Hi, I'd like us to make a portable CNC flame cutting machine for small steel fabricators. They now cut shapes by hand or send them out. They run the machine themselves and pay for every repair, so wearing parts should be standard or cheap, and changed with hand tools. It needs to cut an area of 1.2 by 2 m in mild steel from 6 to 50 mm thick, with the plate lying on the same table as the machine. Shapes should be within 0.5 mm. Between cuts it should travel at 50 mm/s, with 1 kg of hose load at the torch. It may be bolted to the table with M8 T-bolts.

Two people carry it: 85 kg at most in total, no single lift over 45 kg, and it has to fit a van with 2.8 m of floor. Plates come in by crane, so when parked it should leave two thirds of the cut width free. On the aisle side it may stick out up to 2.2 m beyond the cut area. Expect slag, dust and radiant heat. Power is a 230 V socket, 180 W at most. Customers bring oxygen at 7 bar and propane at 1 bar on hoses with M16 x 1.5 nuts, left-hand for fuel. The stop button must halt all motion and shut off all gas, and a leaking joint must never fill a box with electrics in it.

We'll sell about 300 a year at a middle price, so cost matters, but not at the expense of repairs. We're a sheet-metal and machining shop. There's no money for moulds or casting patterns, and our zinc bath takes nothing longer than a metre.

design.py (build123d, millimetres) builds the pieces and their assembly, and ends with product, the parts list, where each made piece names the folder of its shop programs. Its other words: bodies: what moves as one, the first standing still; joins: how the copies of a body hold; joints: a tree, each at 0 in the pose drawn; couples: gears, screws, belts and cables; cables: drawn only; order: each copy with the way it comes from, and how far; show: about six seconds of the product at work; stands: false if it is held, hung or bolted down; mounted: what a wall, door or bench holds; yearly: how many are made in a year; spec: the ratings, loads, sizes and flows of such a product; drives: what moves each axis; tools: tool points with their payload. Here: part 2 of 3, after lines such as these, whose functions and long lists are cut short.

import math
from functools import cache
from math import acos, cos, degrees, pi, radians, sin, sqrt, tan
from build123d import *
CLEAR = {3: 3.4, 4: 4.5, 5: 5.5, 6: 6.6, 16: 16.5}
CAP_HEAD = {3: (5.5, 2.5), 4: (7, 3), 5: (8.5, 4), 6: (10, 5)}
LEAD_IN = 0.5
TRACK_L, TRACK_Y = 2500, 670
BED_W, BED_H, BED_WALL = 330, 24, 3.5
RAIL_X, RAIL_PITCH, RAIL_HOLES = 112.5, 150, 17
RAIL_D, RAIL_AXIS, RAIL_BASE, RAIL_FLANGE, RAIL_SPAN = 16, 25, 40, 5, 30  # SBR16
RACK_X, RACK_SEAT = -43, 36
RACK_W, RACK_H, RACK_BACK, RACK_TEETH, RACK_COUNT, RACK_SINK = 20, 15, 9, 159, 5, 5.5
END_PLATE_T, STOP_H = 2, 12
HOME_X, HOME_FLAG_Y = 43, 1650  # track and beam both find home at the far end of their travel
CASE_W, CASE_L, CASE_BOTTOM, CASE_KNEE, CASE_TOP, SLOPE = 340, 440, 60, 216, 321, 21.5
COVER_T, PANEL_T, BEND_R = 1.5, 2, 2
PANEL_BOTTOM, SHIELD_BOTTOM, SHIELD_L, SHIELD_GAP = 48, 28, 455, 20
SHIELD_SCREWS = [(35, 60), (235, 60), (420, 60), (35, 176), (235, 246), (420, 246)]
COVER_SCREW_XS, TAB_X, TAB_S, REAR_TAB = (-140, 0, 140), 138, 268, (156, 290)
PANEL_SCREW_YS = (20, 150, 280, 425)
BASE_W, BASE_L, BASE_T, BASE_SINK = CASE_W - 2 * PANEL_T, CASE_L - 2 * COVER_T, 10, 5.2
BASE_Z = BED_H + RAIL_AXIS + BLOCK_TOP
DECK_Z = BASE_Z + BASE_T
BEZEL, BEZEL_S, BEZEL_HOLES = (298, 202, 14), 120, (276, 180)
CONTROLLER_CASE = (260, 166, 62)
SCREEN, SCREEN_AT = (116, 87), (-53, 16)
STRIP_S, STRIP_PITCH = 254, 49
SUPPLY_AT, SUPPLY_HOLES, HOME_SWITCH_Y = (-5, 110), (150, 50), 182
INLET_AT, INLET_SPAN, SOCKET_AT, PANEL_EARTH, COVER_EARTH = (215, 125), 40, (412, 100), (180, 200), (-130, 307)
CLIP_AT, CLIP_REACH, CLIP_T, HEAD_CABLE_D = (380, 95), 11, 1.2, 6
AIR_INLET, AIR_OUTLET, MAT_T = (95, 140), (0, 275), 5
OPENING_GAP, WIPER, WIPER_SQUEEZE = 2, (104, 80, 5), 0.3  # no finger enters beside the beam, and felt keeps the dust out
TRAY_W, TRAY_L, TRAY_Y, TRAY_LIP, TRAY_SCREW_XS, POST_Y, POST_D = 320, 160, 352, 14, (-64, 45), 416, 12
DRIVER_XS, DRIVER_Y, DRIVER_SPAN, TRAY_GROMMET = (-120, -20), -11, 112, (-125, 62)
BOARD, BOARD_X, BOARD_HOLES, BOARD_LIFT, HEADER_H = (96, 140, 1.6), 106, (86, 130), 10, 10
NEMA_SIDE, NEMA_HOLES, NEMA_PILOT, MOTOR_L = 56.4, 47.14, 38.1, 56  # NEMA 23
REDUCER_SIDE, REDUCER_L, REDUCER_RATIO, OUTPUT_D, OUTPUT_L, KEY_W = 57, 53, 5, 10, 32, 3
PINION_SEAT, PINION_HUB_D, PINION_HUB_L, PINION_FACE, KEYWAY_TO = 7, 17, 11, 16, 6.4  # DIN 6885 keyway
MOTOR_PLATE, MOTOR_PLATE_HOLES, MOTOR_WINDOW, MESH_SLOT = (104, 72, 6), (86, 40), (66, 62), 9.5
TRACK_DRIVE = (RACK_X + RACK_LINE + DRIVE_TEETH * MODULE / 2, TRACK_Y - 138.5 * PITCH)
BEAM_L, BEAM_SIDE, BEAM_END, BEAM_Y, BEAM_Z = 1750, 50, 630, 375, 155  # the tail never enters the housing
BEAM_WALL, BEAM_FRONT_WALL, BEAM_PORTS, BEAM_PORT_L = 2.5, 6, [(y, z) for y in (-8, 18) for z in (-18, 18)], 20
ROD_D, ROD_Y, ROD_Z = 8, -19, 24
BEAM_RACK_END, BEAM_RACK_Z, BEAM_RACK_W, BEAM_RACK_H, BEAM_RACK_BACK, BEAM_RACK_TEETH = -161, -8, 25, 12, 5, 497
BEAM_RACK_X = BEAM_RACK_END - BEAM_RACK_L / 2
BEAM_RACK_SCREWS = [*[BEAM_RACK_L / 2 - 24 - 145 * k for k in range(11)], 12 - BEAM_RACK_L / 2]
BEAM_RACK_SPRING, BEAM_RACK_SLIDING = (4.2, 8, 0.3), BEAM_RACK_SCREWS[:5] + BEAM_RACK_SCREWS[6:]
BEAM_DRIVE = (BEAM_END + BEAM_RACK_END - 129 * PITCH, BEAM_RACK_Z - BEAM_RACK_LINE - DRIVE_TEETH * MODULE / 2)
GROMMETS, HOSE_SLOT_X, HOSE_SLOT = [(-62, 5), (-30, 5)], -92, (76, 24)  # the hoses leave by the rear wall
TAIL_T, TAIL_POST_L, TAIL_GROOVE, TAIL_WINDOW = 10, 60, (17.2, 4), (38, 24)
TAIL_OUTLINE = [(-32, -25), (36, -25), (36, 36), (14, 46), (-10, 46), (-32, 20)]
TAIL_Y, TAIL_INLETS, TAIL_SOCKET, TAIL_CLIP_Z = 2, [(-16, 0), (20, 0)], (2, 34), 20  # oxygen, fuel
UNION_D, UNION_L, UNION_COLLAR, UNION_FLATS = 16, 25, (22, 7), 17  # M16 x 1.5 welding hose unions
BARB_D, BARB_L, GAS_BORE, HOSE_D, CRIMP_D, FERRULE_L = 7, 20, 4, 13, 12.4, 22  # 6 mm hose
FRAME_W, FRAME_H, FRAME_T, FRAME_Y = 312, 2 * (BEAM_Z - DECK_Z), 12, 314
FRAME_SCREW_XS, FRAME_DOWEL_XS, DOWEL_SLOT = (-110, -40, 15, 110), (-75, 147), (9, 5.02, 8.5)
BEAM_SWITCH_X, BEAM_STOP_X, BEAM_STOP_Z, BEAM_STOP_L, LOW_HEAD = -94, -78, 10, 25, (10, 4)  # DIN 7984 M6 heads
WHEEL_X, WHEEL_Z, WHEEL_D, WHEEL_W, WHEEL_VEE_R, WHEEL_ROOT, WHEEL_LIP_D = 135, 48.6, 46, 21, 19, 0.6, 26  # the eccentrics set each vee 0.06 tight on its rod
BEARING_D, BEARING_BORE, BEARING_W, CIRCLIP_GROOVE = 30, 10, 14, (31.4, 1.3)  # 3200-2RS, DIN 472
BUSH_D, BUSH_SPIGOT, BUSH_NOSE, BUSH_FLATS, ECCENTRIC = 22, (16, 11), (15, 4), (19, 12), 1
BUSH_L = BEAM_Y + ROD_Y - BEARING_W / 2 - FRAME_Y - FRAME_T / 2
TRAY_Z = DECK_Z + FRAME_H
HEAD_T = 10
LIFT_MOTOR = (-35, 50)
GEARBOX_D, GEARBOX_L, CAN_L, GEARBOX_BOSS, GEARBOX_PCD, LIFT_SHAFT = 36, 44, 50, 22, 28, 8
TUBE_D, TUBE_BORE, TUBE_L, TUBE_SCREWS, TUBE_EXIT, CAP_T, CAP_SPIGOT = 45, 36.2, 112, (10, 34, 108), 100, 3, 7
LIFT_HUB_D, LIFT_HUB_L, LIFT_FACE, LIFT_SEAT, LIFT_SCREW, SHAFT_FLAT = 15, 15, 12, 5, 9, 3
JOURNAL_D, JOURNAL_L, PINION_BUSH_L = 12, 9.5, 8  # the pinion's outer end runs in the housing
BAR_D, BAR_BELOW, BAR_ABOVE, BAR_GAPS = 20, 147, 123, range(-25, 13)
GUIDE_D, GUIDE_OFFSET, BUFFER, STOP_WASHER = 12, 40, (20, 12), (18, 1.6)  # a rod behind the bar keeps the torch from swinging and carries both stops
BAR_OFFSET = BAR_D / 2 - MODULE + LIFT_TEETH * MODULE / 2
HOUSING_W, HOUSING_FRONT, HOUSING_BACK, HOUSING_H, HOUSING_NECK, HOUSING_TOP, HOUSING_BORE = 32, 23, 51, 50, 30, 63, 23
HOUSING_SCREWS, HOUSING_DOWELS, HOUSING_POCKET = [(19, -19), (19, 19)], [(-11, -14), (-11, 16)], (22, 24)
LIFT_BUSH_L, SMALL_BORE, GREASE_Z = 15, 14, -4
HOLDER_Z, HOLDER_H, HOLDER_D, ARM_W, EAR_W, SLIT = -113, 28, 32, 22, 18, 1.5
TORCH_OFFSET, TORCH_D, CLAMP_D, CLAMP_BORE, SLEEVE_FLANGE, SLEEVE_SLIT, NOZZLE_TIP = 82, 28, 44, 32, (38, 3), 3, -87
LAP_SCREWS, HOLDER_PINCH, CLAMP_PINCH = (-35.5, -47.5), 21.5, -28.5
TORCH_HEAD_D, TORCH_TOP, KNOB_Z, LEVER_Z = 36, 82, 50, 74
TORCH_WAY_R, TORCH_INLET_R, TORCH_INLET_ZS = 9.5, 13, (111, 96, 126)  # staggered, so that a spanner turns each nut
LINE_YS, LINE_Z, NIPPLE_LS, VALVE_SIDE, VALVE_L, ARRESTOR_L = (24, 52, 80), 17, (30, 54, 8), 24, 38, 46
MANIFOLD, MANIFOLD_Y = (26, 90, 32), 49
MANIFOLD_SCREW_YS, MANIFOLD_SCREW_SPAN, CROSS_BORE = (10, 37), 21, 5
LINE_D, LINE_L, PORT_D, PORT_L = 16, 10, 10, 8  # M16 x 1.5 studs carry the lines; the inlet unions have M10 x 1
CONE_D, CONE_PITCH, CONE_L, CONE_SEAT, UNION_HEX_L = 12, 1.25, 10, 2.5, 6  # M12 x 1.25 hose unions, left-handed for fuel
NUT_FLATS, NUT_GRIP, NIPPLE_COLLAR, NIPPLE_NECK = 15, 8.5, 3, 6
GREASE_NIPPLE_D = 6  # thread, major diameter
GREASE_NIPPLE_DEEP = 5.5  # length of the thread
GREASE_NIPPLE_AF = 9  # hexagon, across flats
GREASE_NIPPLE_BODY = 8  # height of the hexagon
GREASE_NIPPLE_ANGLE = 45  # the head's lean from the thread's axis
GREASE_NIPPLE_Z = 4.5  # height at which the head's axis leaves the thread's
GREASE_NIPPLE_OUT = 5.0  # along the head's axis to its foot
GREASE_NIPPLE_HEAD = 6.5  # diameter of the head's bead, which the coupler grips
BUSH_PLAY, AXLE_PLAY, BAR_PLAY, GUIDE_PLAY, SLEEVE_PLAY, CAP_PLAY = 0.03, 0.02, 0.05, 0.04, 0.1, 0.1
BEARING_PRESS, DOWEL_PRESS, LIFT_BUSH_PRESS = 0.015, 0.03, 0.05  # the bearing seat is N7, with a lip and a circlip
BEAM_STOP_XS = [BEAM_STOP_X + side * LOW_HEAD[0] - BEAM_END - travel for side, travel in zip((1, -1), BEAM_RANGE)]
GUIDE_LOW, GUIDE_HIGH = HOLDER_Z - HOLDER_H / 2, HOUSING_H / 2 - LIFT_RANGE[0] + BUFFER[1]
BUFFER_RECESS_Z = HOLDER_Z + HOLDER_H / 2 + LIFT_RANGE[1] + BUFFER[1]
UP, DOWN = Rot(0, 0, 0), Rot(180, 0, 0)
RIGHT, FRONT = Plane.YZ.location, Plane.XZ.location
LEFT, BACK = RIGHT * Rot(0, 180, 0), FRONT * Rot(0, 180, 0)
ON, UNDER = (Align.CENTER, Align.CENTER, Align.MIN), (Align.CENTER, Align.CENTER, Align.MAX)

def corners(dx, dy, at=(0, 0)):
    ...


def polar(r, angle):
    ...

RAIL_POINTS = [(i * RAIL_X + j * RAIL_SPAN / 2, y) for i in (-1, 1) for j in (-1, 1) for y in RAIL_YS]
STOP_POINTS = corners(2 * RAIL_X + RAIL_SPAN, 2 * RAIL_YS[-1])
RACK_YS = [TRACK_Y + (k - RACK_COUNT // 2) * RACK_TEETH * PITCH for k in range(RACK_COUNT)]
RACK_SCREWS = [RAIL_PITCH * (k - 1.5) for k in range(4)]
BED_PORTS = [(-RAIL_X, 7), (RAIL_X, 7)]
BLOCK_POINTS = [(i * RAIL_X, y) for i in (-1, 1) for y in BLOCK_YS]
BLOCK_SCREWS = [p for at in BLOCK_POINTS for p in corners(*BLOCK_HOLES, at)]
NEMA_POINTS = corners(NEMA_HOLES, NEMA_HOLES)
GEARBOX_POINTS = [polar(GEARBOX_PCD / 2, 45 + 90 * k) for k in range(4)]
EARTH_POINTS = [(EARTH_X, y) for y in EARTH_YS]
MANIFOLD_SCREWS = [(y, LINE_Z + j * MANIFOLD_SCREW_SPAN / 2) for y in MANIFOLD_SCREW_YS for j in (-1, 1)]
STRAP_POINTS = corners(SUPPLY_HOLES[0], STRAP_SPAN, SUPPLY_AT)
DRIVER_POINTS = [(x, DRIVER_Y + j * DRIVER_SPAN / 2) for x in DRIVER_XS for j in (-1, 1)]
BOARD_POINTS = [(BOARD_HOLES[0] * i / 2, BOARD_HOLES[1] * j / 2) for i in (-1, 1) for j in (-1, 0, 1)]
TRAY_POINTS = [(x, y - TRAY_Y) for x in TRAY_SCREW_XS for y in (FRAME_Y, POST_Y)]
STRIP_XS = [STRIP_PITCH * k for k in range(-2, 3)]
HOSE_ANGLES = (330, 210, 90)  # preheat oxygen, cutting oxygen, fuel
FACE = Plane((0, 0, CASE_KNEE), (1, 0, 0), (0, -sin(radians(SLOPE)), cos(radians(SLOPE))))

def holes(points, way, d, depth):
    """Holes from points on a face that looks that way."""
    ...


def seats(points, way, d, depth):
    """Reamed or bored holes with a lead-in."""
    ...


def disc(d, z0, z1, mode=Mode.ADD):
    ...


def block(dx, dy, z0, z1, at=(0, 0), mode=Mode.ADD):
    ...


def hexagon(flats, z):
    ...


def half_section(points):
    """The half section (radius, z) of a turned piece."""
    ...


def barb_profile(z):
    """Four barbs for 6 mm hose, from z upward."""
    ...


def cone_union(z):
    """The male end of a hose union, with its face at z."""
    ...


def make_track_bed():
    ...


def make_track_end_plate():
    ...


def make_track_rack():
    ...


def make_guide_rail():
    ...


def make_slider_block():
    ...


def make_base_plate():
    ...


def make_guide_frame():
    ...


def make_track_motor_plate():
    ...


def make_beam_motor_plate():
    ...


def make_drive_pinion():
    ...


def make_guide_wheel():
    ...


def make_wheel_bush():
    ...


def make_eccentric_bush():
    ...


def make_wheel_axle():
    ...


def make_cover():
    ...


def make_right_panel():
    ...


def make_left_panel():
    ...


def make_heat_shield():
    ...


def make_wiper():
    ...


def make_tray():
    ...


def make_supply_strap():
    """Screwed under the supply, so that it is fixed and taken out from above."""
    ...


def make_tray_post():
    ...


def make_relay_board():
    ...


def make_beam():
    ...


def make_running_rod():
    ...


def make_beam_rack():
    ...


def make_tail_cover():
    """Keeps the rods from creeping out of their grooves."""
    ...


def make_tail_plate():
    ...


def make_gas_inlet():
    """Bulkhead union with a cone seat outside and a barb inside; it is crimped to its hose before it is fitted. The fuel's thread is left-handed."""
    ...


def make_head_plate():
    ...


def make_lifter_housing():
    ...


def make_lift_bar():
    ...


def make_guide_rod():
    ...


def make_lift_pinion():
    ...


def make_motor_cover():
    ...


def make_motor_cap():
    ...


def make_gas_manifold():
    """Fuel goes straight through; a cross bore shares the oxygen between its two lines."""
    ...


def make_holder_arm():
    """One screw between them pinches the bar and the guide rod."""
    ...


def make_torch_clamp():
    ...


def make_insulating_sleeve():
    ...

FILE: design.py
# Bought: drives. Each bought unit has its outer shape and its mounting; its gears, windings, contacts and valve seats are left out

def make_stepper_motor():
    with BuildPart() as motor:
        block(NEMA_SIDE, NEMA_SIDE, -MOTOR_L, 0)
        chamfer(motor.edges().filter_by(Axis.Z), 3)
        for x, y in corners(NEMA_SIDE, NEMA_SIDE):
            block(19, 19, -MOTOR_L, -5, (x, y), Mode.SUBTRACT)
        disc(NEMA_PILOT, 0, 1.6)
        block(14, 6, 2 - MOTOR_L, 12 - MOTOR_L, (0, -NEMA_SIDE / 2 - 3))  # keyed socket
        holes([(x, y, 0) for x, y in NEMA_POINTS], UP, 5.1, 5)
        disc(8.06, 4 - MOTOR_L, 2, Mode.SUBTRACT)
        disc(36.4, -42, -12, Mode.SUBTRACT)
    return motor.part


def make_stepper_rotor():
    with BuildPart() as rotor:
        disc(8, 5 - MOTOR_L, 21)
        disc(36, -41.8, -12.2)
        block(2, 8, 6, 21, (4.5, 0), Mode.SUBTRACT)
    return rotor.part


def make_reducer_case():
    with BuildPart() as case:
        with BuildSketch(Plane.XY, Plane.XY.offset(12 - REDUCER_L)):
            RectangleRounded(REDUCER_SIDE, REDUCER_SIDE, 4)
        extrude(amount=-12)
        disc(REDUCER_SIDE - 1, -REDUCER_L, 0)
        disc(NEMA_PILOT, 0, 2)
        seats([(0, 0, -REDUCER_L)], DOWN, NEMA_PILOT + 0.05, 2)
        disc(20.06, -REDUCER_L, -20, Mode.SUBTRACT)
        disc(40, -29.2, -13.8, Mode.SUBTRACT)
        disc(12.06, -20, 2, Mode.SUBTRACT)
        holes([(x, y, 0) for x, y in NEMA_POINTS], UP, 5, 10)
        holes([(x, y, -REDUCER_L) for x, y in NEMA_POINTS], DOWN, 4, 10)
    return case.part


def make_reducer_sun():
    with BuildPart() as sun:
        disc(20, 3 - REDUCER_L, -22)
        disc(26, -29, -22)
        disc(8, -REDUCER_L, 22 - REDUCER_L, Mode.SUBTRACT)
    return sun.part


def make_reducer_shaft():
    with BuildPart() as shaft:
        disc(OUTPUT_D, 0, OUTPUT_L)
        chamfer(shaft.edges().sort_by(Axis.Z)[-1], LEAD_IN)
        disc(12, -14, PINION_SEAT)
        disc(38, -21.8, -14)  # planet carrier
        block(KEY_W, KEY_W - 0.02, PINION_SEAT + 3, OUTPUT_L - 2, (OUTPUT_D / 2 - 0.3, 0))  # DIN 6885 key
    return shaft.part


def make_lift_motor():
    end = -GEARBOX_L - CAN_L
    with BuildPart() as motor:
        disc(GEARBOX_D, -GEARBOX_L, 0)
        disc(GEARBOX_D - 0.4, end, -GEARBOX_L)
        disc(GEARBOX_BOSS, 0, 2.5)
        block(10, 10, end - 10, end, (4, 0))  # keyed socket
        holes([(x, y, 0) for x, y in GEARBOX_POINTS], UP, 3, 7)
        disc(LIFT_SHAFT + 0.06, -14, 3, Mode.SUBTRACT)
        disc(26, -19.2, -13.8, Mode.SUBTRACT)
    return motor.part


def make_lift_shaft():
    with BuildPart() as shaft:
        disc(LIFT_SHAFT, -14, 20)
        chamfer(shaft.edges().sort_by(Axis.Z)[-1], 0.4)
        disc(24, -19, -14)
        block(2, LIFT_SHAFT, LIFT_SEAT, 20, (SHAFT_FLAT + 1, 0), Mode.SUBTRACT)
    return shaft.part


# Bought: electrics

KEYS = [*[(-121 + 18.7 * k, -62, 15, 15) for k in range(8)], *[(49 + 20 * i, 68 - 19 * j, 17, 16) for i in range(4) for j in range(6)]]
KEY_FIELDS = [(-55.5, -62, 152, 21), (79, 20.5, 84, 117)]
RUN_KEYS, RUN_KEY = [(57, -58), (99, -58)], (32, 26)


def make_controller():
    w, h, t = BEZEL
    with BuildPart() as controller:
        with BuildSketch():
            RectangleRounded(w, h, 5)
        extrude(amount=t)
        chamfer(controller.edges().group_by(Axis.Z)[-1], 1.5)
        with BuildSketch():
            RectangleRounded(*CONTROLLER_CASE[:2], 5)
        extrude(amount=-CONTROLLER_CASE[2])
        block(250, 24, -CONTROLLER_CASE[2], -40, (0, CONTROLLER_CASE[1] / 2), Mode.SUBTRACT)  # bay of the plugs
        block(*SCREEN, t - 3, t, SCREEN_AT, Mode.SUBTRACT)
        for x, y, dx, dy in KEY_FIELDS + [(*at, *RUN_KEY) for at in RUN_KEYS]:
            block(dx, dy, t - 1, t, (x, y), Mode.SUBTRACT)
        block(20, 12.5, 4, 9.1, (-w / 2, -40), Mode.SUBTRACT)  # USB A socket for programs
        holes([(x, y, t) for x, y in corners(*BEZEL_HOLES)], UP, 4.8, t)
        holes([(x, y, t) for x, y in corners(*BEZEL_HOLES)], UP, 8.5, 2.5)
    return controller.part


def make_screen():
    with BuildPart() as screen:
        block(*SCREEN, -3, -1)
    return screen.part


def make_key_field(x, y, dx, dy):
    with BuildPart() as field:
        block(dx, dy, -1, -0.3, (x, y))
        with BuildSketch(Plane.XY.offset(-0.3)):
            for kx, ky, kw, kh in KEYS:
                if abs(kx - x) < dx / 2 and abs(ky - y) < dy / 2:
                    with Locations((kx, ky)):
                        RectangleRounded(kw, kh, 2)
        extrude(amount=1.3)
    return field.part


def make_run_key():
    with BuildPart() as key:
        block(*RUN_KEY, -1, 1)
        fillet(key.edges().filter_by(Axis.Z), 3)
    return key.part


def make_button_body(thread, head_d, button_d):
    with BuildPart() as body:
        disc(head_d, 0, 3)
        chamfer(body.edges().sort_by(Axis.Z)[-1], 1)
        disc(thread, -16, 0)
        disc(thread - 3, -26, -16)
        block(9, 4, -31, -26)
        disc(button_d + 0.1, -8, 3, Mode.SUBTRACT)
    return body.part


def make_button_cap(d, height):
    with BuildPart() as cap:
        disc(d, -5, height)
        fillet(cap.edges().sort_by(Axis.Z)[-1], 1)
    return cap.part


def make_toggle_body():
    with BuildPart() as body:
        block(8, 13, -12, -COVER_T)
        disc(6, -COVER_T, 7.5)
        block(2, 10, -16, -12)
        disc(4, 2, 7.5, Mode.SUBTRACT)
    return body.part


def make_toggle_lever():
    with BuildPart() as lever:
        Sphere(1.97)
        with Locations(Rot(7, 0, 0)):
            Cone(1, 1.3, 13, align=ON)
    return lever.part


def make_rocker_body():
    with BuildPart() as body:
        block(24, 21, 0, 2)
        block(21.9, 19.1, -12.5, 0)
        block(10, 20, -4, -COVER_T)  # snap catches
        block(16, 10, -20, -12.5)
        block(19.1, 15.6, -5, 2, mode=Mode.SUBTRACT)
    return body.part


def make_rocker():
    with BuildPart() as rocker:
        with BuildSketch(Plane.YZ):
            Polygon((-7, 0), (0, -4.9), (7, 0), (7, 3), (0, 3.8), (-7, 6), align=None)
        extrude(amount=9.5, both=True)
    return rocker.part


def make_power_supply():
    with BuildPart() as supply:
        block(215, 115, 0, 30)
        block(17, 115, 5, 30, (-99, 0), Mode.SUBTRACT)
        with Locations((-99, 0, 5)):
            with GridLocations(0, 9.5, 1, 9):
                Box(13, 8, 12, align=ON)  # screw terminals
        with Locations((8, 0, 30)):
            with GridLocations(12, 50, 15, 2):
                Box(5, 40, 2, mode=Mode.SUBTRACT)  # vents
        holes([(x, y, 0) for x, y in corners(*SUPPLY_HOLES)], DOWN, 4, 5)
    return supply.part


def make_terminal_cover():
    with BuildPart() as cover:
        block(17, 88, 17, 18.5, (-99, 0))
        block(1.5, 88, 14, 17, (-106.75, 0))
    return cover.part


def make_stepper_driver():
    with BuildPart() as driver:
        block(75.5, 118, 0, 3)
        block(75.5, 102, 3, 34)
        for y, length in ((-28, 26), (8, 12), (28, 22)):
            block(10, length, 10, 25, (42.5, y))  # signal, supply and motor plugs
        with Locations((-8, 0, 34)):
            with GridLocations(8, 0, 7, 1):
                Box(4.5, 102, 16, mode=Mode.SUBTRACT)  # cooling fins
        holes([(0, j * DRIVER_SPAN / 2, 3) for j in (-1, 1)], UP, CLEAR[4], 3)
    return driver.part


def make_mains_inlet():
    with BuildPart() as inlet:
        with BuildSketch():
            RectangleRounded(31, 36, 2)
            SlotOverall(50, 12)
        extrude(amount=3)
        with BuildSketch():
            RectangleRounded(27, 31.5, 2)
        extrude(amount=-40)
        for at in ((0, -6), (0, 10)):
            block(12, 4, -48, -40, at)
        block(24, 16, -14, 3, (0, 5), Mode.SUBTRACT)
        block(22, 7, 2, 3, (0, -10), Mode.SUBTRACT)  # fuse drawer
        for at in ((-7, 3), (0, 7), (7, 3)):
            block(2, 4, -14, 0, at)
        for x in (-14, 14):
            block(2, 2, 3, 50, (x, 12))  # bail that keeps the cord's plug in
        block(30, 2, 48, 50, (0, 12))
        holes([(j * INLET_SPAN / 2, 0, 3) for j in (-1, 1)], UP, CLEAR[3], 3)
    return inlet.part


def make_home_switch():
    with BuildPart() as switch:
        disc(12, 0, 55)
        disc(9, 55, 62)
    return switch.part


def make_head_socket():
    with BuildPart() as socket:
        extrude(hexagon(14, 0), 4)
        disc(12, -9, 13)
        disc(8.2, 5, 13, Mode.SUBTRACT)
    return socket.part


def make_head_plug():
    with BuildPart() as plug:
        revolve(half_section([(0, 0), (4, 0), (4, 7), (6, 7), (6, 0), (7.5, 0), (7.5, 12), (6.5, 13), (6.5, 30), (4.5, 40), (0, 40)]), Axis.Z)
    return plug.part


def make_earth_tag():
    with BuildPart() as tag:
        disc(8, 0, 0.8)
        block(4, 12, 0, 0.8, (0, 6))
        block(5, 8, 0, 5, (0, 13))
        disc(4.3, 0, 1, Mode.SUBTRACT)
    return tag.part


def make_cable_clip():
    """Drawn shut on a cable that runs along y; its screw stands on the origin."""
    r = HEAD_CABLE_D / 2 + CLIP_T
    with BuildPart() as clip:
        with BuildSketch(Plane.XZ):
            with Locations((-CLIP_REACH, 0)):
                Rectangle(CLIP_REACH + 5, 2 * CLIP_T, align=Align.MIN)
                with Locations((0, r)):
                    Circle(r)
                    Circle(HEAD_CABLE_D / 2, mode=Mode.SUBTRACT)
        extrude(amount=5, both=True)
        holes([(0, 0, 0)], DOWN, 4.4, 2 * CLIP_T)
    return clip.part


def make_filter_mat(dx, dy):
    with BuildPart() as mat:
        block(dx, dy, 0, MAT_T)
    return mat.part


def make_grommet(hole, bore, wall):
    with BuildPart() as grommet:
        disc(hole + 3, 0, 2)
        disc(hole, -wall, 0)
        disc(hole + 1.5, -wall - 2, -wall)
        disc(bore, -wall - 2, 2, Mode.SUBTRACT)
    return grommet.part


# Bought: gas

def make_manifold_plug():
    with BuildPart() as plug:
        extrude(hexagon(10, 0), 4)
        disc(6, -7, 0)
    return plug.part


def make_inlet_union():
    with BuildPart() as union:
        extrude(hexagon(14, 0), UNION_HEX_L)
        disc(PORT_D, -PORT_L, 0)
        cone_union(UNION_HEX_L + CONE_L)
        disc(GAS_BORE, -PORT_L, UNION_HEX_L + CONE_L, Mode.SUBTRACT)
    return union.part


def make_hose_nipple():
    """Its cone lies in the seat of a union whose face is z = 0."""
    bore, collar = GAS_BORE / 2, 5.2
    with BuildPart() as nipple:
        revolve(half_section([(bore, -CONE_SEAT), (collar, collar - bore - CONE_SEAT), (collar, NIPPLE_COLLAR), (BARB_D / 2, NIPPLE_COLLAR),
                              *barb_profile(NIPPLE_NECK)[1:], (bore, NIPPLE_NECK + BARB_L)]), Axis.Z)
    return nipple.part


def make_hose_nut(left_hand):
    with BuildPart() as nut:
        extrude(hexagon(NUT_FLATS, -NUT_GRIP), NUT_GRIP + NIPPLE_COLLAR + 2)
        if left_hand:
            disc(2 * NUT_FLATS, -2, -1, Mode.SUBTRACT)  # the groove that marks a left-hand thread
            disc(NUT_FLATS - 0.2, -2, -1)
        disc(CONE_D, -NUT_GRIP, NIPPLE_COLLAR, Mode.SUBTRACT)
        disc(BARB_D + 0.4, 0, NIPPLE_NECK, Mode.SUBTRACT)
    return nut.part


def make_ferrule():
    """As crimped: its waist squeezes the hose's wall on the barb by a sixth."""
    r, waist = HOSE_D / 2 + 0.25, CRIMP_D / 2
    inside = [(r, 1.5), (r, 4), (waist, 5), (waist, FERRULE_L - 5), (r, FERRULE_L - 4), (r, FERRULE_L)]
    with BuildPart() as ferrule:
        revolve(half_section([(BARB_D / 2, 0), (r + 0.5, 0), *[(x + 0.5, z) for x, z in inside[1:]], *inside[::-1], (BARB_D / 2, 1.5)]), Axis.Z)
    return ferrule.part


def make_arrestor():
    body = ARRESTOR_L - CONE_L
    with BuildPart() as arrestor:
        disc(21, 8, body - 6)
        chamfer(arrestor.edges().filter_by(GeomType.CIRCLE), 1.5)
        extrude(hexagon(19, 0), 8)
        extrude(hexagon(17, body - 6), 6)
        disc(LINE_D, -LINE_L, 0)
        cone_union(ARRESTOR_L)
        disc(GAS_BORE, -LINE_L, ARRESTOR_L, Mode.SUBTRACT)
    return arrestor.part


def make_nipple(length):
    with BuildPart() as nipple:
        extrude(hexagon(19, 0), length)
        disc(LINE_D, -LINE_L, length + LINE_L)
        disc(CROSS_BORE, -LINE_L, length + LINE_L, Mode.SUBTRACT)
    return nipple.part


def valve_core():
    """The plunger's tube and the nut that keeps the coil on it."""
    with BuildPart() as core:
        disc(10, 10, 40)
        extrude(hexagon(13, 40), 5)
    return core.part


def make_valve_body():
    with BuildPart() as valve:
        block(VALVE_SIDE, VALVE_SIDE, 0, VALVE_L)
        chamfer(valve.edges().filter_by(Axis.Z), 4)
        disc(GAS_BORE, 0, VALVE_L, Mode.SUBTRACT)
        holes([(0, 0, 0)], DOWN, LINE_D, LINE_L + 2)
        holes([(0, 0, VALVE_L)], UP, LINE_D, LINE_L + 2)
        add(Pos(0, 0, VALVE_L / 2) * BACK * valve_core())
    return valve.part


def make_valve_coil():
    with BuildPart() as coil:
        block(26, 36, VALVE_SIDE / 2, 40)
        fillet(coil.edges().filter_by(Axis.Z), 5)
        disc(18, 40, 50)
        extrude(hexagon(12, 50), 5)
        add(valve_core(), mode=Mode.SUBTRACT)
    return coil.part


def make_torch_head():
    with BuildPart() as head:
        disc(TORCH_HEAD_D, 32, TORCH_TOP)
        chamfer(head.edges().filter_by(GeomType.CIRCLE), 1)
        for way, z in ((RIGHT, KNOB_Z), (LEFT, KNOB_Z), (LEFT, LEVER_Z)):
            with Locations(Pos(0, 0, z) * way):
                Cylinder(6.5, 28, align=ON)  # valve bonnets
                disc(5.06, 16, 28, Mode.SUBTRACT)
        for a, z in zip(HOSE_ANGLES, TORCH_INLET_ZS):
            with Locations(polar(TORCH_INLET_R, a)):
                disc(7.5, TORCH_TOP, z - CONE_L)
                cone_union(z)
                disc(GAS_BORE, TORCH_TOP - 6, z, Mode.SUBTRACT)
            with Locations(polar(TORCH_WAY_R, a)):
                disc(GAS_BORE, 32, TORCH_TOP - 2.5, Mode.SUBTRACT)
            with Locations(Rot(0, 0, a)):
                block(TORCH_INLET_R - TORCH_WAY_R, 3.5, TORCH_TOP - 5.8, TORCH_TOP - 2.7, ((TORCH_INLET_R + TORCH_WAY_R) / 2, 0), Mode.SUBTRACT)
    return head.part


def make_torch_barrel():
    with BuildPart() as barrel:
        disc(TORCH_D, -28, 32)
        disc(22, -44, -28)
        with Locations((0, 0, -44)):
            Cone(7.5, 4.5, 14, align=ON, mode=Mode.SUBTRACT)  # cone seat of the nozzle
        disc(GAS_BORE, -30, -20, Mode.SUBTRACT)
        with Locations(*[polar(TORCH_WAY_R, a) for a in HOSE_ANGLES]):
            disc(GAS_BORE, -24, 32, Mode.SUBTRACT)
        for a, r in zip(HOSE_ANGLES, (6.5, 0, 5.5)):  # preheat oxygen, cutting oxygen and fuel reach the seat apart
            with Locations(Rot(0, 0, a)):
                block(TORCH_WAY_R - r, 2.5, -23.5, -20.5, ((TORCH_WAY_R + r) / 2, 0), Mode.SUBTRACT)
                with Locations((r, 0)):
                    disc(3, -38, -20.2, Mode.SUBTRACT)
    return barrel.part


def make_nozzle_nut():
    with BuildPart() as nut:
        extrude(hexagon(25, -56), 14)
        disc(27, -42, -29)
        disc(22, -49, -29, Mode.SUBTRACT)
        disc(14.2, -56, -49, Mode.SUBTRACT)
    return nut.part


def make_nozzle():
    with BuildPart() as nozzle:
        revolve(half_section([(0.8, NOZZLE_TIP), (4, NOZZLE_TIP), (5, -68), (7, -58), (7, -49), (9.5, -49), (9.5, -45), (7.5, -45), (7.5, -44), (6.75, -40.5),
                              (2.2, -40.5), (2.2, -33.5), (5.25, -33.5), (4.5, -30), (1.2, -30), (1.2, -70), (0.8, -72)]), Axis.Z)
        with PolarLocations(2.8, 4):
            disc(1, NOZZLE_TIP, -40, Mode.SUBTRACT)  # preheat passages round the oxygen bore
    return nozzle.part


def make_valve_knob():
    with BuildPart() as knob:
        disc(20, 30, 39)
        with PolarLocations(11, 8):
            disc(5, 30, 39, Mode.SUBTRACT)
        disc(5, 16, 30)
    return knob.part


def make_oxygen_lever():
    with BuildPart() as lever:
        disc(5, 16, 30)
        disc(13, 29, 42)
        with Locations(Pos(0, 0, 36) * Rot(0, 0, 50) * RIGHT):
            disc(6, -12, 26)
    return lever.part


def make_hose_tie():
    """As pulled tight round three hoses."""
    with BuildPart() as tie:
        with BuildSketch():
            for grow, mode in ((1, Mode.ADD), (-0.3, Mode.SUBTRACT)):
                with BuildSketch(mode=mode):
                    RegularPolygon(HOSE_D / sqrt(3), 3, rotation=30)
                    offset(amount=HOSE_D / 2 + grow)
            with Locations((0, HOSE_D + 0.5)):
                Rectangle(6, 5)
        extrude(amount=2.4, both=True)
    return tie.part


# Bought: standard parts

@cache
def make_cap_screw(d, length):
    head_d, key = CAP_HEAD[d]
    with BuildPart() as screw:
        disc(head_d, 0, d)
        disc(d, -length, 0)
        extrude(hexagon(key, d), -0.55 * d, mode=Mode.SUBTRACT)
    return screw.part


@cache
def make_low_screw(length):
    head_d, head_h = LOW_HEAD
    with BuildPart() as screw:
        disc(head_d, 0, head_h)
        disc(6, -length, 0)
        extrude(hexagon(4, head_h), -3, mode=Mode.SUBTRACT)
    return screw.part


@cache
def make_button_screw(d, length):
    with BuildPart() as screw:
        with BuildSketch(Plane.XZ):
            with BuildLine():
                Polyline((0.4 * d, 0.55 * d), (0, 0.55 * d), (0, -length), (d / 2, -length), (d / 2, 0), (0.95 * d, 0), (0.95 * d, 0.1 * d))
                RadiusArc((0.95 * d, 0.1 * d), (0.4 * d, 0.55 * d), -1.1 * d)
            make_face()
        revolve(axis=Axis.Z)
        extrude(hexagon((d + 1) / 2, 0.55 * d), -0.35 * d, mode=Mode.SUBTRACT)
    return screw.part


@cache
def make_set_screw(d, length):
    with BuildPart() as screw:
        disc(d, -length, 0)
        chamfer(screw.edges().sort_by(Axis.Z)[0], 0.12 * d)
        extrude(hexagon(d / 2, 0), -0.4 * d, mode=Mode.SUBTRACT)
    return screw.part


@cache
def make_nut(d, flats, height, collar=0):
    with BuildPart() as nut:
        extrude(hexagon(flats, 0), height)
        if collar:
            disc(flats - 1, height, height + collar)
        disc(d, 0, height + collar, Mode.SUBTRACT)
    return nut.part


@cache
def make_square_nut():
    with BuildPart() as nut:
        block(8, 8, 0, 4)
        disc(5, 0, 4, Mode.SUBTRACT)
    return nut.part


@cache
def make_clinch_nut(d):
    body_d, height, shank_d = {3: (6.3, 1.5, 4.2), 4: (7.9, 2, 5.4)}[d]
    with BuildPart() as nut:
        disc(body_d, 0, height)
        disc(shank_d, -0.9, 0)
        disc(d, -1, height, Mode.SUBTRACT)
    return nut.part


@cache
def make_ring(bore, d, height):
    # Washers, bushes and stops; also clinch standoffs without their hexagon and bearing rings without their balls
    with BuildPart() as ring:
        disc(d, 0, height)
        disc(bore, 0, height, Mode.SUBTRACT)
    return ring.part


@cache
def make_dowel(d, length):
    with BuildPart() as dowel:
        disc(d, 0, length)
        chamfer(dowel.edges().filter_by(GeomType.CIRCLE), d / 10)
    return dowel.part


def make_grease_nipple_nipple():
    lean = math.radians(GREASE_NIPPLE_ANGLE)
    along = (math.sin(lean), 0, math.cos(lean))
    with BuildPart() as nipple:
        Cylinder(GREASE_NIPPLE_D / 2, GREASE_NIPPLE_DEEP, align=(Align.CENTER, Align.CENTER, Align.MAX))
        chamfer(nipple.edges().group_by(Axis.Z)[0], 0.6)
        with BuildSketch():
            RegularPolygon(GREASE_NIPPLE_AF / 2, 6, major_radius=False, rotation=30)  # a flat faces +x
        extrude(amount=GREASE_NIPPLE_BODY)
        with BuildSketch(Plane(origin=(0, 0, GREASE_NIPPLE_Z), x_dir=(along[2], 0, -along[0]), z_dir=(0, -1, 0))):  # half the head
            f = GREASE_NIPPLE_OUT
            Polygon((0, 0), (3, 0), (3, f), (2.45, f + 1.4), (2.45, f + 2.8), (GREASE_NIPPLE_HEAD / 2, f + 3.8), (GREASE_NIPPLE_HEAD / 2, f + 4.9), (1.6, f + 7.5), (0, f + 7.5), align=None)
        revolve(axis=Axis((0, 0, GREASE_NIPPLE_Z), along))
        with Locations(Plane(origin=(0, 0, GREASE_NIPPLE_Z), x_dir=(along[2], 0, -along[0]), z_dir=along).offset(GREASE_NIPPLE_OUT + 7.5)):
            Cylinder(1, 1, mode=Mode.SUBTRACT)
            with Locations((0, 0, -0.9)):
                Sphere(0.9)  # the ball that closes it
        with Locations((0, 0, -GREASE_NIPPLE_DEEP)):
            Cylinder(1.25, GREASE_NIPPLE_DEEP + GREASE_NIPPLE_Z, align=(Align.CENTER, Align.CENTER, Align.MIN), mode=Mode.SUBTRACT)
    return nipple.part


def make_circlip():
    with BuildPart() as clip:
        disc(CIRCLIP_GROOVE[0], 0, 1.2)
        disc(CIRCLIP_GROOVE[0] - 6, 0, 1.2, Mode.SUBTRACT)
        block(20, 5.5, 0, 1.2, (10, 0), Mode.SUBTRACT)
        with Locations(polar(13, -22), polar(13, 22)):
            disc(4, 0, 1.2)
            disc(2, 0, 1.2, Mode.SUBTRACT)
    return clip.part


# Places

PANEL = FACE.location
CONTROLLER = PANEL * Pos(0, BEZEL_S)
CONTROLS = [PANEL * Pos(x, STRIP_S) for x in STRIP_XS]  # torch up, torch down, drive release, mains, stop
DRIVES = [Pos(*TRACK_DRIVE, BASE_Z) * DOWN,
          Pos(BEAM_DRIVE[0], FRAME_Y - FRAME_T / 2 - MOTOR_PLATE[2], BEAM_Z + BEAM_DRIVE[1]) * BACK * Rot(0, 0, -90)]
MOTORS = [drive * Pos(0, 0, -REDUCER_L) * Rot(0, 0, -90) for drive in DRIVES]
BUSHES = [Pos(i * WHEEL_X, FRAME_Y + FRAME_T / 2, BEAM_Z + j * WHEEL_Z) * BACK for j in (1, -1) for i in (-1, 1)]
WHEELS = [bush * Pos(offset, 0, BUSH_L + BEARING_W / 2) for bush, offset in zip(BUSHES, (ECCENTRIC, ECCENTRIC, 0, 0))]
AXLE_ENDS = [wheel * Pos(0, 0, -BEARING_W / 2 - BUSH_L - FRAME_T) * DOWN for wheel in WHEELS]
MESH_SCREWS = [drive * Pos(x, y, z) * DOWN for drive, z, way in zip(DRIVES, (-BASE_T, 0), (1, -1)) for x, y in corners(*MOTOR_PLATE_HOLES[::way])]
HOME_SWITCHES = [Pos(HOME_X, HOME_SWITCH_Y, BED_H + 5.5), Pos(BEAM_SWITCH_X, BEAM_Y - BEAM_SIDE / 2 - 5.5, BEAM_Z + BEAM_STOP_Z) * FRONT]
HOME_NUTS = [Pos(HOME_X, HOME_SWITCH_Y, DECK_Z), Pos(BEAM_SWITCH_X, FRAME_Y - FRAME_T / 2, BEAM_Z + BEAM_STOP_Z) * FRONT]
BEAM_STOP = Pos(BEAM_STOP_X, FRAME_Y + FRAME_T / 2, BEAM_Z + BEAM_STOP_Z) * BACK
TABS = [place for side in (1, -1) for place in (PANEL * Pos(side * TAB_X, TAB_S), Pos(side * REAR_TAB[0], CASE_L, REAR_TAB[1]) * BACK)]
TRAY = Pos(0, TRAY_Y, TRAY_Z)
RELAY_BOARD = TRAY * Pos(BOARD_X, 0, BOARD_LIFT)
DRIVERS = [TRAY * Pos(x, DRIVER_Y, PANEL_T) for x in DRIVER_XS]
SUPPLY = Pos(*SUPPLY_AT, DECK_Z + PANEL_T)
INLET = Pos(-CASE_W / 2, *INLET_AT) * LEFT
EARTH_STUDS = [(Pos(-BASE_W / 2, *PANEL_EARTH) * RIGHT * Rot(0, 0, -90), PANEL_T), (Pos(COVER_EARTH[0], CASE_L - COVER_T, COVER_EARTH[1]) * FRONT * Rot(0, 0, -90), COVER_T)]
EARTH_TAGS = [*[Pos(x, y, DECK_Z) * Rot(0, 0, turn) for (x, y), turn in zip(EARTH_POINTS, (180, -90, -90, -90))], *[place for place, _ in EARTH_STUDS]]
HEAD = Pos(BEAM_END, BEAM_Y, BEAM_Z)
TAIL = HEAD * Pos(-BEAM_L, 0, 0)
TAIL_PLATE = TAIL * Pos(-PANEL_T - TAIL_POST_L, 0, 0)
BEAM_RACK = HEAD * Pos(BEAM_RACK_X, -BEAM_SIDE / 2, BEAM_RACK_Z) * Rot(-90, 0, 0) * Pos(0, 0, -BEAM_RACK_W)
SOCKETS = [Pos(-CASE_W / 2, *SOCKET_AT) * LEFT, TAIL_PLATE * Pos(-TAIL_T, *TAIL_SOCKET) * LEFT]
CLIPS = [Pos(-CASE_W / 2, *CLIP_AT) * LEFT * Rot(0, 0, 90), TAIL_PLATE * Pos(-TAIL_T / 2, TAIL_OUTLINE[1][0], TAIL_CLIP_Z) * BACK * Rot(0, 0, -90)]
GAS_INLETS = [TAIL_PLATE * Pos(-TAIL_GROOVE[1], *at) * RIGHT for at in TAIL_INLETS]
LIFT_DRIVE = HEAD * Pos(0, *LIFT_MOTOR) * RIGHT
MOTOR_COVER = HEAD * Pos(0, *LIFT_MOTOR) * LEFT
LIFTER = HEAD * Pos(HEAD_T + HOUSING_W / 2, LIFT_MOTOR[0] - BAR_OFFSET, LIFT_MOTOR[1])
GUIDE = LIFTER * Pos(0, GUIDE_OFFSET)
HOLDER = LIFTER * Pos(0, 0, HOLDER_Z)
TORCH = HOLDER * Pos(0, -TORCH_OFFSET)
PLUG = HEAD * Pos(HEAD_T + MANIFOLD[0] / 2, MANIFOLD_Y - MANIFOLD[1] / 2, LINE_Z) * FRONT
INLET_UNIONS = [HEAD * Pos(HEAD_T, y, LINE_Z) * LEFT for y in LINE_YS[1:]]
OUTLETS = [HEAD * Pos(HEAD_T + MANIFOLD[0], y, LINE_Z) * RIGHT for y in LINE_YS]
VALVES = [outlet * Pos(0, 0, length) for outlet, length in zip(OUTLETS, NIPPLE_LS)]
COILS = [valve * Pos(0, 0, VALVE_L / 2) * BACK for valve in VALVES]
ARRESTORS = [valve * Pos(0, 0, VALVE_L) for valve in VALVES]
HOSE_ENDS = [*[union * Pos(0, 0, UNION_HEX_L + CONE_L) for union in INLET_UNIONS], *[arrestor * Pos(0, 0, ARRESTOR_L) for arrestor in ARRESTORS],
             *[TORCH * Pos(*polar(TORCH_INLET_R, a), z) for a, z in zip(HOSE_ANGLES, TORCH_INLET_ZS)]]
OXYGEN_ENDS, FUEL_ENDS = (0, 2, 3, 5, 6), (1, 4, 7)
BARBS = [*[place * Pos(0, 0, NIPPLE_NECK) for place in HOSE_ENDS], *[inlet * Pos(0, 0, UNION_COLLAR[1]) for inlet in GAS_INLETS]]
TIES = [HEAD * Plane((236, 48, 26), (0, -1, 0), (1, 0, 0.3)).location * Rot(0, 0, -30),
        HEAD * Plane((112, -55, 195), (0.4, -1, 0), (-1, -0.4, -0.15)).location,
        TORCH * Plane((2, 4, 196), (1, 0, -0.1), (-0.1, -0.3, -1)).location]

if __name__ == "__main__":
    rail, track_rack, end_plate, slider = make_guide_rail(), make_track_rack(), make_track_end_plate(), make_slider_block()
    motor, rotor, reducer, sun, output = make_stepper_motor(), make_stepper_rotor(), make_reducer_case(), make_reducer_sun(), make_reducer_shaft()
    pinion, wheel, axle, circlip, post = make_drive_pinion(), make_guide_wheel(), make_wheel_axle(), make_circlip(), make_tray_post()
    gas_inlet, ferrule, knob, tie, wiper, clip = make_gas_inlet(), make_ferrule(), make_valve_knob(), make_hose_tie(), make_wiper(), make_cable_clip()
    inlet_union, hose_nipple, arrestor, valve, coil = make_inlet_union(), make_hose_nipple(), make_arrestor(), make_valve_body(), make_valve_coil()
    assembly = Compound(children=[
        Pos(0, TRACK_Y) * make_track_bed(),  # Track bed-1
        *[Pos(side * RAIL_X, TRACK_Y, BED_H) * rail for side in (-1, 1)],  # Guide rail
        *[Pos(x, TRACK_Y + y, BED_H + RAIL_FLANGE) * make_cap_screw(5, 12) for x, y in RAIL_POINTS if (x, y) not in STOP_POINTS],  # Rail screw
        *[Pos(x, TRACK_Y + y, BED_H + RAIL_FLANGE) * make_ring(5.3, 10, STOP_H) for x, y in STOP_POINTS],  # Track stop
        *[Pos(x, TRACK_Y + y, BED_H + RAIL_FLANGE + STOP_H) * make_cap_screw(5, 25) for x, y in STOP_POINTS],  # Track stop screw
        *[Pos(RACK_X, y, RACK_SEAT) * Rot(0, 0, -90) * track_rack for y in RACK_YS],  # Track rack
        *[Pos(RACK_X, y + s, RACK_SEAT + RACK_H - RACK_SINK) * make_cap_screw(5, 20) for y in RACK_YS for s in RACK_SCREWS],  # Track rack screw
        *[Pos(RACK_X, y + s, RACK_SEAT - BED_WALL) * DOWN * make_square_nut() for y in RACK_YS for s in RACK_SCREWS],  # Square nut
        *[Pos(0, TRACK_Y + end * TRACK_L / 2) * way * end_plate for end, way in ((-1, FRONT), (1, BACK))],  # Track end plate
        *[Pos(x, TRACK_Y + end * (TRACK_L / 2 + END_PLATE_T), z) * way * make_cap_screw(5, 12) for end, way in ((-1, FRONT), (1, BACK)) for x, z in BED_PORTS],  # End plate screw
        Pos(HOME_X, HOME_FLAG_Y, BED_H) * make_button_screw(6, 6),  # Home flag screw-1

        Pos(0, 0, BASE_Z) * make_base_plate(),  # Base plate-1
        *[Pos(x, y, BED_H + RAIL_AXIS) * slider for x, y in BLOCK_POINTS],  # Slider block
        *[Pos(x, y, DECK_Z - BASE_SINK) * make_cap_screw(5, 12) for x, y in BLOCK_SCREWS],  # Block screw
        Pos(0, FRAME_Y, BEAM_Z) * make_guide_frame(),  # Guide frame-1
        *[Pos(x, FRAME_Y, DECK_Z - 8) * make_dowel(5, 16) for x in FRAME_DOWEL_XS],  # Frame dowel
        *[Pos(x, FRAME_Y, BASE_Z) * DOWN * make_cap_screw(6, 20) for x in FRAME_SCREW_XS],  # Frame screw
        *[place * make_wheel_bush() for place in BUSHES[2:]],  # Wheel bush
        *[place * make_eccentric_bush() for place in BUSHES[:2]],  # Eccentric bush
        *[place * wheel for place in WHEELS],  # Guide wheel
        *[place * Pos(0, 0, -BEARING_W / 2) * make_ring(17.06, BEARING_D, BEARING_W) for place in WHEELS],  # Bearing outer ring
        *[place * Pos(0, 0, -BEARING_W / 2) * make_ring(BEARING_BORE, 17, BEARING_W) for place in WHEELS],  # Bearing inner ring
        *[place * Pos(0, 0, BEARING_W / 2) * circlip for place in WHEELS],  # Circlip
        *[place * Pos(0, 0, BEARING_W / 2) * DOWN * axle for place in WHEELS],  # Wheel axle
        *[place * make_ring(8.4, 23, 4) for place in AXLE_ENDS],  # Axle washer
        *[place * Pos(0, 0, 4) * make_nut(8, 13, 6.8, 2.4) for place in AXLE_ENDS],  # Axle nut
        DRIVES[0] * make_track_motor_plate(),  # Track motor plate-1
        DRIVES[1] * make_beam_motor_plate(),  # Beam motor plate-1
        *[place * reducer for place in DRIVES],  # Reducer case
        *[place * sun for place in DRIVES],  # Reducer sun
        *[place * output for place in DRIVES],  # Reducer shaft
        *[place * Pos(x, y, MOTOR_PLATE[2]) * make_cap_screw(5, 12) for place in DRIVES for x, y in NEMA_POINTS],  # Reducer screw
        *[place * motor for place in MOTORS],  # Stepper motor
        *[place * rotor for place in MOTORS],  # Stepper rotor
        *[place * Pos(x, y, -5) * DOWN * make_cap_screw(4, 14) for place in MOTORS for x, y in NEMA_POINTS],  # Stepper screw
        *[place * Pos(0, 0, PINION_SEAT) * pinion for place in DRIVES],  # Drive pinion
        *[place * Pos(0, OUTPUT_D / 2 + 4, PINION_SEAT + PINION_HUB_L / 2) * BACK * make_set_screw(3, 4) for place in DRIVES],  # Pinion set screw
        *[place * make_ring(5.3, 10, 1) for place in MESH_SCREWS],  # Mesh washer

        *[place * Pos(0, 0, 1) * make_cap_screw(5, 16) for place in MESH_SCREWS],  # Mesh screw
        *[place * make_home_switch() for place in HOME_SWITCHES],  # Home switch
        *[place * make_nut(12, 17, 4) for place in HOME_NUTS],  # Home switch nut
        BEAM_STOP * make_ring(4.3, 12, BEAM_STOP_L),  # Beam stop-1
        BEAM_STOP * Pos(0, 0, BEAM_STOP_L) * make_cap_screw(4, 35),  # Frame stop screw-1
        SUPPLY * make_power_supply(),  # Power supply-1
        SUPPLY * make_terminal_cover(),  # Terminal cover-1
        *[SUPPLY * Pos(side * SUPPLY_HOLES[0] / 2, 0, -PANEL_T) * make_supply_strap() for side in (-1, 1)],  # Supply strap
        *[SUPPLY * Pos(x, y, -PANEL_T) * DOWN * make_button_screw(4, 6) for x, y in corners(*SUPPLY_HOLES)],  # Supply screw
        *[Pos(x, y, DECK_Z + PANEL_T) * make_button_screw(4, 10) for x, y in STRAP_POINTS],  # Strap screw
        *[place * make_ring(4.3, 8, 0.8) for place in EARTH_TAGS],  # Earth washer
        *[place * Pos(0, 0, 0.8) * make_earth_tag() for place in EARTH_TAGS],  # Earth tag
        *[place * Pos(0, 0, 1.6) * make_button_screw(4, 10) for place in EARTH_TAGS[:4]],  # Earth screw
        *[place * Pos(0, 0, -t) * DOWN * make_button_screw(4, 10) for place, t in EARTH_STUDS],  # Earth stud screw
        *[place * Pos(0, 0, 1.6) * make_nut(4, 7, 3.2) for place, _ in EARTH_STUDS],  # Earth nut
        *[Pos(x, POST_Y, DECK_Z) * post for x in TRAY_SCREW_XS],  # Tray post
        *[Pos(x, POST_Y, BASE_Z) * DOWN * make_button_screw(4, 16) for x in TRAY_SCREW_XS],  # Post screw
        TRAY * make_tray(),  # Tray-1
        TRAY * Pos(*TRAY_GROMMET, PANEL_T) * make_grommet(12, 6, PANEL_T),  # Tray grommet-1
        *[TRAY * Pos(x, y, PANEL_T) * make_button_screw(4, 10) for x, y in TRAY_POINTS],  # Tray screw
        *[TRAY * Pos(x, y) * DOWN * make_clinch_nut(4) for x, y in DRIVER_POINTS],  # Tray nut
        *[place * make_stepper_driver() for place in DRIVERS],  # Stepper driver
        *[TRAY * Pos(x, y, PANEL_T + 3) * make_button_screw(4, 8) for x, y in DRIVER_POINTS],  # Driver screw
        *[RELAY_BOARD * Pos(x, y, -BOARD_LIFT) * make_ring(3, 4.2, BOARD_LIFT) for x, y in BOARD_POINTS],  # Board standoff
        RELAY_BOARD * make_relay_board(),  # Relay board-1
        *[RELAY_BOARD * Pos(x, y, BOARD[2]) * make_button_screw(3, 8) for x, y in BOARD_POINTS],  # Board screw
        Pos(CASE_W / 2, 0) * make_right_panel(),  # Right panel-1
        Pos(-CASE_W / 2, 0) * make_left_panel(),  # Left panel-1
        *[Pos(side * CASE_W / 2, y, BASE_Z + BASE_T / 2) * way * make_button_screw(4, 10) for side, way in ((1, RIGHT), (-1, LEFT)) for y in PANEL_SCREW_YS],  # Panel screw
        *[place * Pos(0, 0, -COVER_T - PANEL_T) * DOWN * make_clinch_nut(4) for place in TABS],  # Tab nut
        *[Pos(x, 0) * wiper for x in (BASE_W / 2 - WIPER[2], -BASE_W / 2)],  # Wiper
        Pos(-BASE_W / 2, *AIR_INLET) * RIGHT * make_filter_mat(120, 66),  # Inlet mat-1
        Pos(AIR_OUTLET[0], CASE_L - COVER_T, AIR_OUTLET[1]) * FRONT * make_filter_mat(240, 54),  # Outlet mat-1
        *[Pos(BASE_W / 2, y, z) * RIGHT * make_ring(4, 7.1, PANEL_T + SHIELD_GAP) for y, z in SHIELD_SCREWS],  # Shield standoff
        Pos(CASE_W / 2 + SHIELD_GAP, 0) * make_heat_shield(),  # Heat shield-1
        *[Pos(CASE_W / 2 + SHIELD_GAP + PANEL_T, y, z) * RIGHT * make_button_screw(4, 10) for y, z in SHIELD_SCREWS],  # Shield screw
        INLET * make_mains_inlet(),  # Mains inlet-1
        *[INLET * Pos(j * INLET_SPAN / 2, 0, -PANEL_T) * DOWN * make_clinch_nut(3) for j in (-1, 1)],  # Inlet nut
        *[INLET * Pos(j * INLET_SPAN / 2, 0, 3) * make_button_screw(3, 8) for j in (-1, 1)],  # Inlet screw
        *[place * make_head_socket() for place in SOCKETS],  # Head cable socket
        SOCKETS[0] * Pos(0, 0, -PANEL_T) * DOWN * make_nut(12, 17, 4),  # Socket nut-1
        *[place * Pos(0, 0, 6) * make_head_plug() for place in SOCKETS],  # Head cable plug
        *[place * clip for place in CLIPS],  # Cable clip
        *[place * Pos(0, 0, 2 * CLIP_T) * make_button_screw(4, 10) for place in CLIPS],  # Clip screw
        CLIPS[0] * Pos(0, 0, -PANEL_T) * DOWN * make_clinch_nut(4),  # Clip nut-1
        Pos(0, 0) * make_cover(),  # Cover-1
        *[Pos(x, y, BASE_Z + BASE_T / 2) * way * make_button_screw(4, 10) for y, way in ((0, FRONT), (CASE_L, BACK)) for x in COVER_SCREW_XS],  # Cover screw
        *[place * make_button_screw(4, 8) for place in TABS],  # Tab screw
        CONTROLLER * make_controller(),  # Controller-1
        CONTROLLER * Pos(*SCREEN_AT, BEZEL[2]) * make_screen(),  # Screen-1
        CONTROLLER * Pos(0, 0, BEZEL[2]) * make_key_field(*KEY_FIELDS[0]),  # Function keys-1
        CONTROLLER * Pos(0, 0, BEZEL[2]) * make_key_field(*KEY_FIELDS[1]),  # Keypad-1
        CONTROLLER * Pos(*RUN_KEYS[0], BEZEL[2]) * make_run_key(),  # Start key-1
        CONTROLLER * Pos(*RUN_KEYS[1], BEZEL[2]) * make_run_key(),  # Pause key-1
        *[CONTROLLER * Pos(x, y, -COVER_T) * DOWN * make_clinch_nut(4) for x, y in corners(*BEZEL_HOLES)],  # Bezel nut
        *[CONTROLLER * Pos(x, y, BEZEL[2] - 2.5) * make_button_screw(4, 16) for x, y in corners(*BEZEL_HOLES)],  # Bezel screw
        *[place * make_button_body(22, 28, 17) for place in CONTROLS[:2]],  # Lift button body
        *[place * make_button_cap(17, 6) for place in CONTROLS[:2]],  # Lift button
        *[place * Pos(0, 0, -COVER_T) * DOWN * make_nut(22, 25, 3) for place in CONTROLS[:2]],  # Lift button nut
        CONTROLS[2] * make_toggle_body(),  # Release switch-1
        CONTROLS[2] * Pos(0, 0, 6) * make_toggle_lever(),  # Release lever-1
        CONTROLS[2] * make_nut(6, 8, 2),  # Release switch nut-1
        CONTROLS[3] * make_rocker_body(),  # Mains switch-1
        CONTROLS[3] * make_rocker(),  # Mains rocker-1
        CONTROLS[4] * make_button_body(16, 19, 12),  # Stop button body-1
        CONTROLS[4] * make_button_cap(12, 9),  # Stop button-1
        CONTROLS[4] * Pos(0, 0, -COVER_T) * DOWN * make_nut(16, 19, 3),  # Stop button nut-1

        HEAD * make_beam(),  # Beam-1
        *[TAIL * Pos(0.5, ROD_Y, side * ROD_Z) * RIGHT * make_running_rod() for side in (1, -1)],  # Running rod
        BEAM_RACK * make_beam_rack(),  # Beam rack-1
        *[BEAM_RACK * Pos(x, 0) * DOWN * make_ring(*BEAM_RACK_SPRING) for x in BEAM_RACK_SLIDING],  # Beam rack spring
        *[BEAM_RACK * Pos(x, 0, -BEAM_RACK_SPRING[2] if x in BEAM_RACK_SLIDING else 0) * DOWN * make_button_screw(4, 30) for x in BEAM_RACK_SCREWS],  # Beam rack screw
        *[HEAD * Pos(x, -BEAM_SIDE / 2, BEAM_STOP_Z) * FRONT * make_low_screw(8) for x in BEAM_STOP_XS],  # Beam stop screw
        *[HEAD * Pos(x, y, BEAM_SIDE / 2) * make_grommet(12, 8, BEAM_WALL) for x, y in GROMMETS],  # Grommet
        TAIL * Pos(-PANEL_T, 0) * make_tail_cover(),  # Tail cover-1
        *[TAIL_PLATE * Pos(0, y, z) * RIGHT * make_ring(5.3, 10, TAIL_POST_L) for y, z in BEAM_PORTS],  # Tail post
        TAIL_PLATE * make_tail_plate(),  # Tail plate-1
        *[TAIL_PLATE * Pos(-TAIL_T, y, z) * LEFT * make_cap_screw(5, 90) for y, z in BEAM_PORTS],  # Tail screw
        GAS_INLETS[0] * gas_inlet,  # Oxygen inlet-1
        GAS_INLETS[1] * gas_inlet,  # Fuel inlet-1
        TAIL_PLATE * Pos(-TAIL_T, *TAIL_INLETS[0]) * LEFT * make_nut(UNION_D, 21, 5),  # Oxygen bulkhead nut-1
        TAIL_PLATE * Pos(-TAIL_T, *TAIL_INLETS[1]) * LEFT * make_nut(UNION_D, 21, 5),  # Fuel bulkhead nut-1
        HEAD * make_head_plate(),  # Head plate-1
        *[HEAD * Pos(HEAD_T - BASE_SINK, y, z) * RIGHT * make_cap_screw(5, 20) for y, z in BEAM_PORTS],  # Head screw
        LIFT_DRIVE * make_lift_motor(),  # Lift motor-1
        LIFT_DRIVE * make_lift_shaft(),  # Lift motor shaft-1
        *[LIFT_DRIVE * Pos(x, y, HEAD_T - 3.5) * make_cap_screw(3, 12) for x, y in GEARBOX_POINTS],  # Lift motor screw
        LIFT_DRIVE * Pos(0, 0, LIFT_SEAT) * make_lift_pinion(),  # Lift pinion-1
        LIFT_DRIVE * Pos(SHAFT_FLAT + 4, 0, LIFT_SEAT + LIFT_SCREW) * RIGHT * make_set_screw(3, 4),  # Pinion set screw-3
        MOTOR_COVER * make_motor_cover(),  # Motor cover-1
        MOTOR_COVER * Pos(0, 0, TUBE_L) * make_motor_cap(),  # Motor cap-1
        MOTOR_COVER * Pos(-TUBE_D / 2, 0, TUBE_EXIT) * LEFT * make_grommet(8, 3.5, 5.2),  # Motor grommet-1
        *[MOTOR_COVER * Pos(d / 2 + 4, 0, z) * RIGHT * make_set_screw(4, 4) for d, z in zip((GEARBOX_D, GEARBOX_D, TUBE_BORE - CAP_PLAY), TUBE_SCREWS)],  # Motor cover set screw
        LIFTER * make_lifter_housing(),  # Lifter housing-1
        *[LIFTER * Pos(-HOUSING_W / 2 - 5.5, y, z) * RIGHT * make_dowel(3, 10) for y, z in HOUSING_DOWELS],  # Housing dowel
        *[LIFTER * Pos(HOUSING_W / 2, y, z) * RIGHT * make_cap_screw(5, 40) for y, z in HOUSING_SCREWS],  # Housing screw
        *[LIFTER * Pos(0, 0, z) * make_ring(BAR_D, HOUSING_BORE + LIFT_BUSH_PRESS, LIFT_BUSH_L) for z in (-HOUSING_H / 2, HOUSING_TOP - LIFT_BUSH_L)],  # Lift bush
        GUIDE * Pos(0, 0, BUFFER_RECESS_Z) * make_ring(GUIDE_D, SMALL_BORE + LIFT_BUSH_PRESS, LIFT_BUSH_L),  # Guide bush-1
        LIFTER * Pos(HOUSING_W / 2, BAR_OFFSET) * LEFT * make_ring(JOURNAL_D, SMALL_BORE + LIFT_BUSH_PRESS, PINION_BUSH_L),  # Pinion bush-1
        LIFTER * Pos(0, -HOUSING_FRONT, GREASE_Z) * FRONT * make_grease_nipple_nipple(),  # Grease nipple-1
        HEAD * Pos(HEAD_T, 0) * make_gas_manifold(),  # Gas manifold-1
        *[HEAD * Pos(HEAD_T + MANIFOLD[0], y, z) * RIGHT * make_cap_screw(5, 35) for y, z in MANIFOLD_SCREWS],  # Manifold screw
        PLUG * make_ring(6.2, 10, 1),  # Sealing ring-1
        PLUG * Pos(0, 0, 1) * make_manifold_plug(),  # Manifold plug-1
        INLET_UNIONS[0] * inlet_union,  # Oxygen union-1
        INLET_UNIONS[1] * inlet_union,  # Fuel union-1
        OUTLETS[0] * make_nipple(NIPPLE_LS[0]),  # Preheat nipple-1
        OUTLETS[1] * make_nipple(NIPPLE_LS[1]),  # Cutting nipple-1
        OUTLETS[2] * make_nipple(NIPPLE_LS[2]),  # Fuel nipple-1
        *[place * valve for place in VALVES],  # Gas valve body
        *[place * coil for place in COILS],  # Gas valve coil
        *[place * arrestor for place in ARRESTORS[:2]],  # Oxygen arrestor
        ARRESTORS[2] * arrestor,  # Fuel arrestor-1
        *[place * hose_nipple for place in HOSE_ENDS],  # Hose nipple
        *[HOSE_ENDS[k] * make_hose_nut(False) for k in OXYGEN_ENDS],  # Oxygen nut
        *[HOSE_ENDS[k] * make_hose_nut(True) for k in FUEL_ENDS],  # Fuel nut
        *[place * ferrule for place in BARBS],  # Ferrule
        *[place * tie for place in TIES],  # Hose tie

        LIFTER * make_lift_bar(),  # Lift bar-1
        GUIDE * make_guide_rod(),  # Guide rod-1
        *[GUIDE * Pos(0, 0, z) * make_ring(GUIDE_D - 0.5, *BUFFER) for z in (HOLDER_Z + HOLDER_H / 2, GUIDE_HIGH - BUFFER[1])],  # Lift buffer
        GUIDE * Pos(0, 0, GUIDE_HIGH) * make_ring(6.4, *STOP_WASHER),  # Lift stop washer-1
        GUIDE * Pos(0, 0, GUIDE_HIGH + STOP_WASHER[1]) * make_button_screw(6, 12),  # Lift stop screw-1
        HOLDER * make_holder_arm(),  # Holder arm-1
        TORCH * make_torch_clamp(),  # Torch clamp-1
        *[HOLDER * Pos(ARM_W / 2, y) * RIGHT * make_cap_screw(5, 20) for y in LAP_SCREWS],  # Lap screw
        *[place * Pos(EAR_W / 2, y) * RIGHT * make_cap_screw(5, 16) for place, y in ((HOLDER, HOLDER_PINCH), (TORCH, CLAMP_PINCH))],  # Pinch screw
        TORCH * Pos(0, 0, HOLDER_H / 2) * make_insulating_sleeve(),  # Insulating sleeve-1
        TORCH * make_torch_barrel(),  # Torch barrel-1
        TORCH * make_torch_head(),  # Torch head-1
        TORCH * Pos(0, 0, KNOB_Z) * RIGHT * knob,  # Fuel knob-1
        TORCH * Pos(0, 0, KNOB_Z) * LEFT * knob,  # Preheat knob-1
        TORCH * Pos(0, 0, LEVER_Z) * LEFT * make_oxygen_lever(),  # Oxygen lever-1
        TORCH * make_nozzle(),  # Nozzle-1
        TORCH * make_nozzle_nut(),  # Nozzle nut-1
    ])


# Parts list

def made(folder, material, finish):
    return {"folder": folder, "material": material, "finish": finish}


def bought(name, material, finish, grams, *threads):
    return {"bought": name, "material": material, "finish": finish, "grams": grams, **({"threads": list(threads)} if threads else {})}
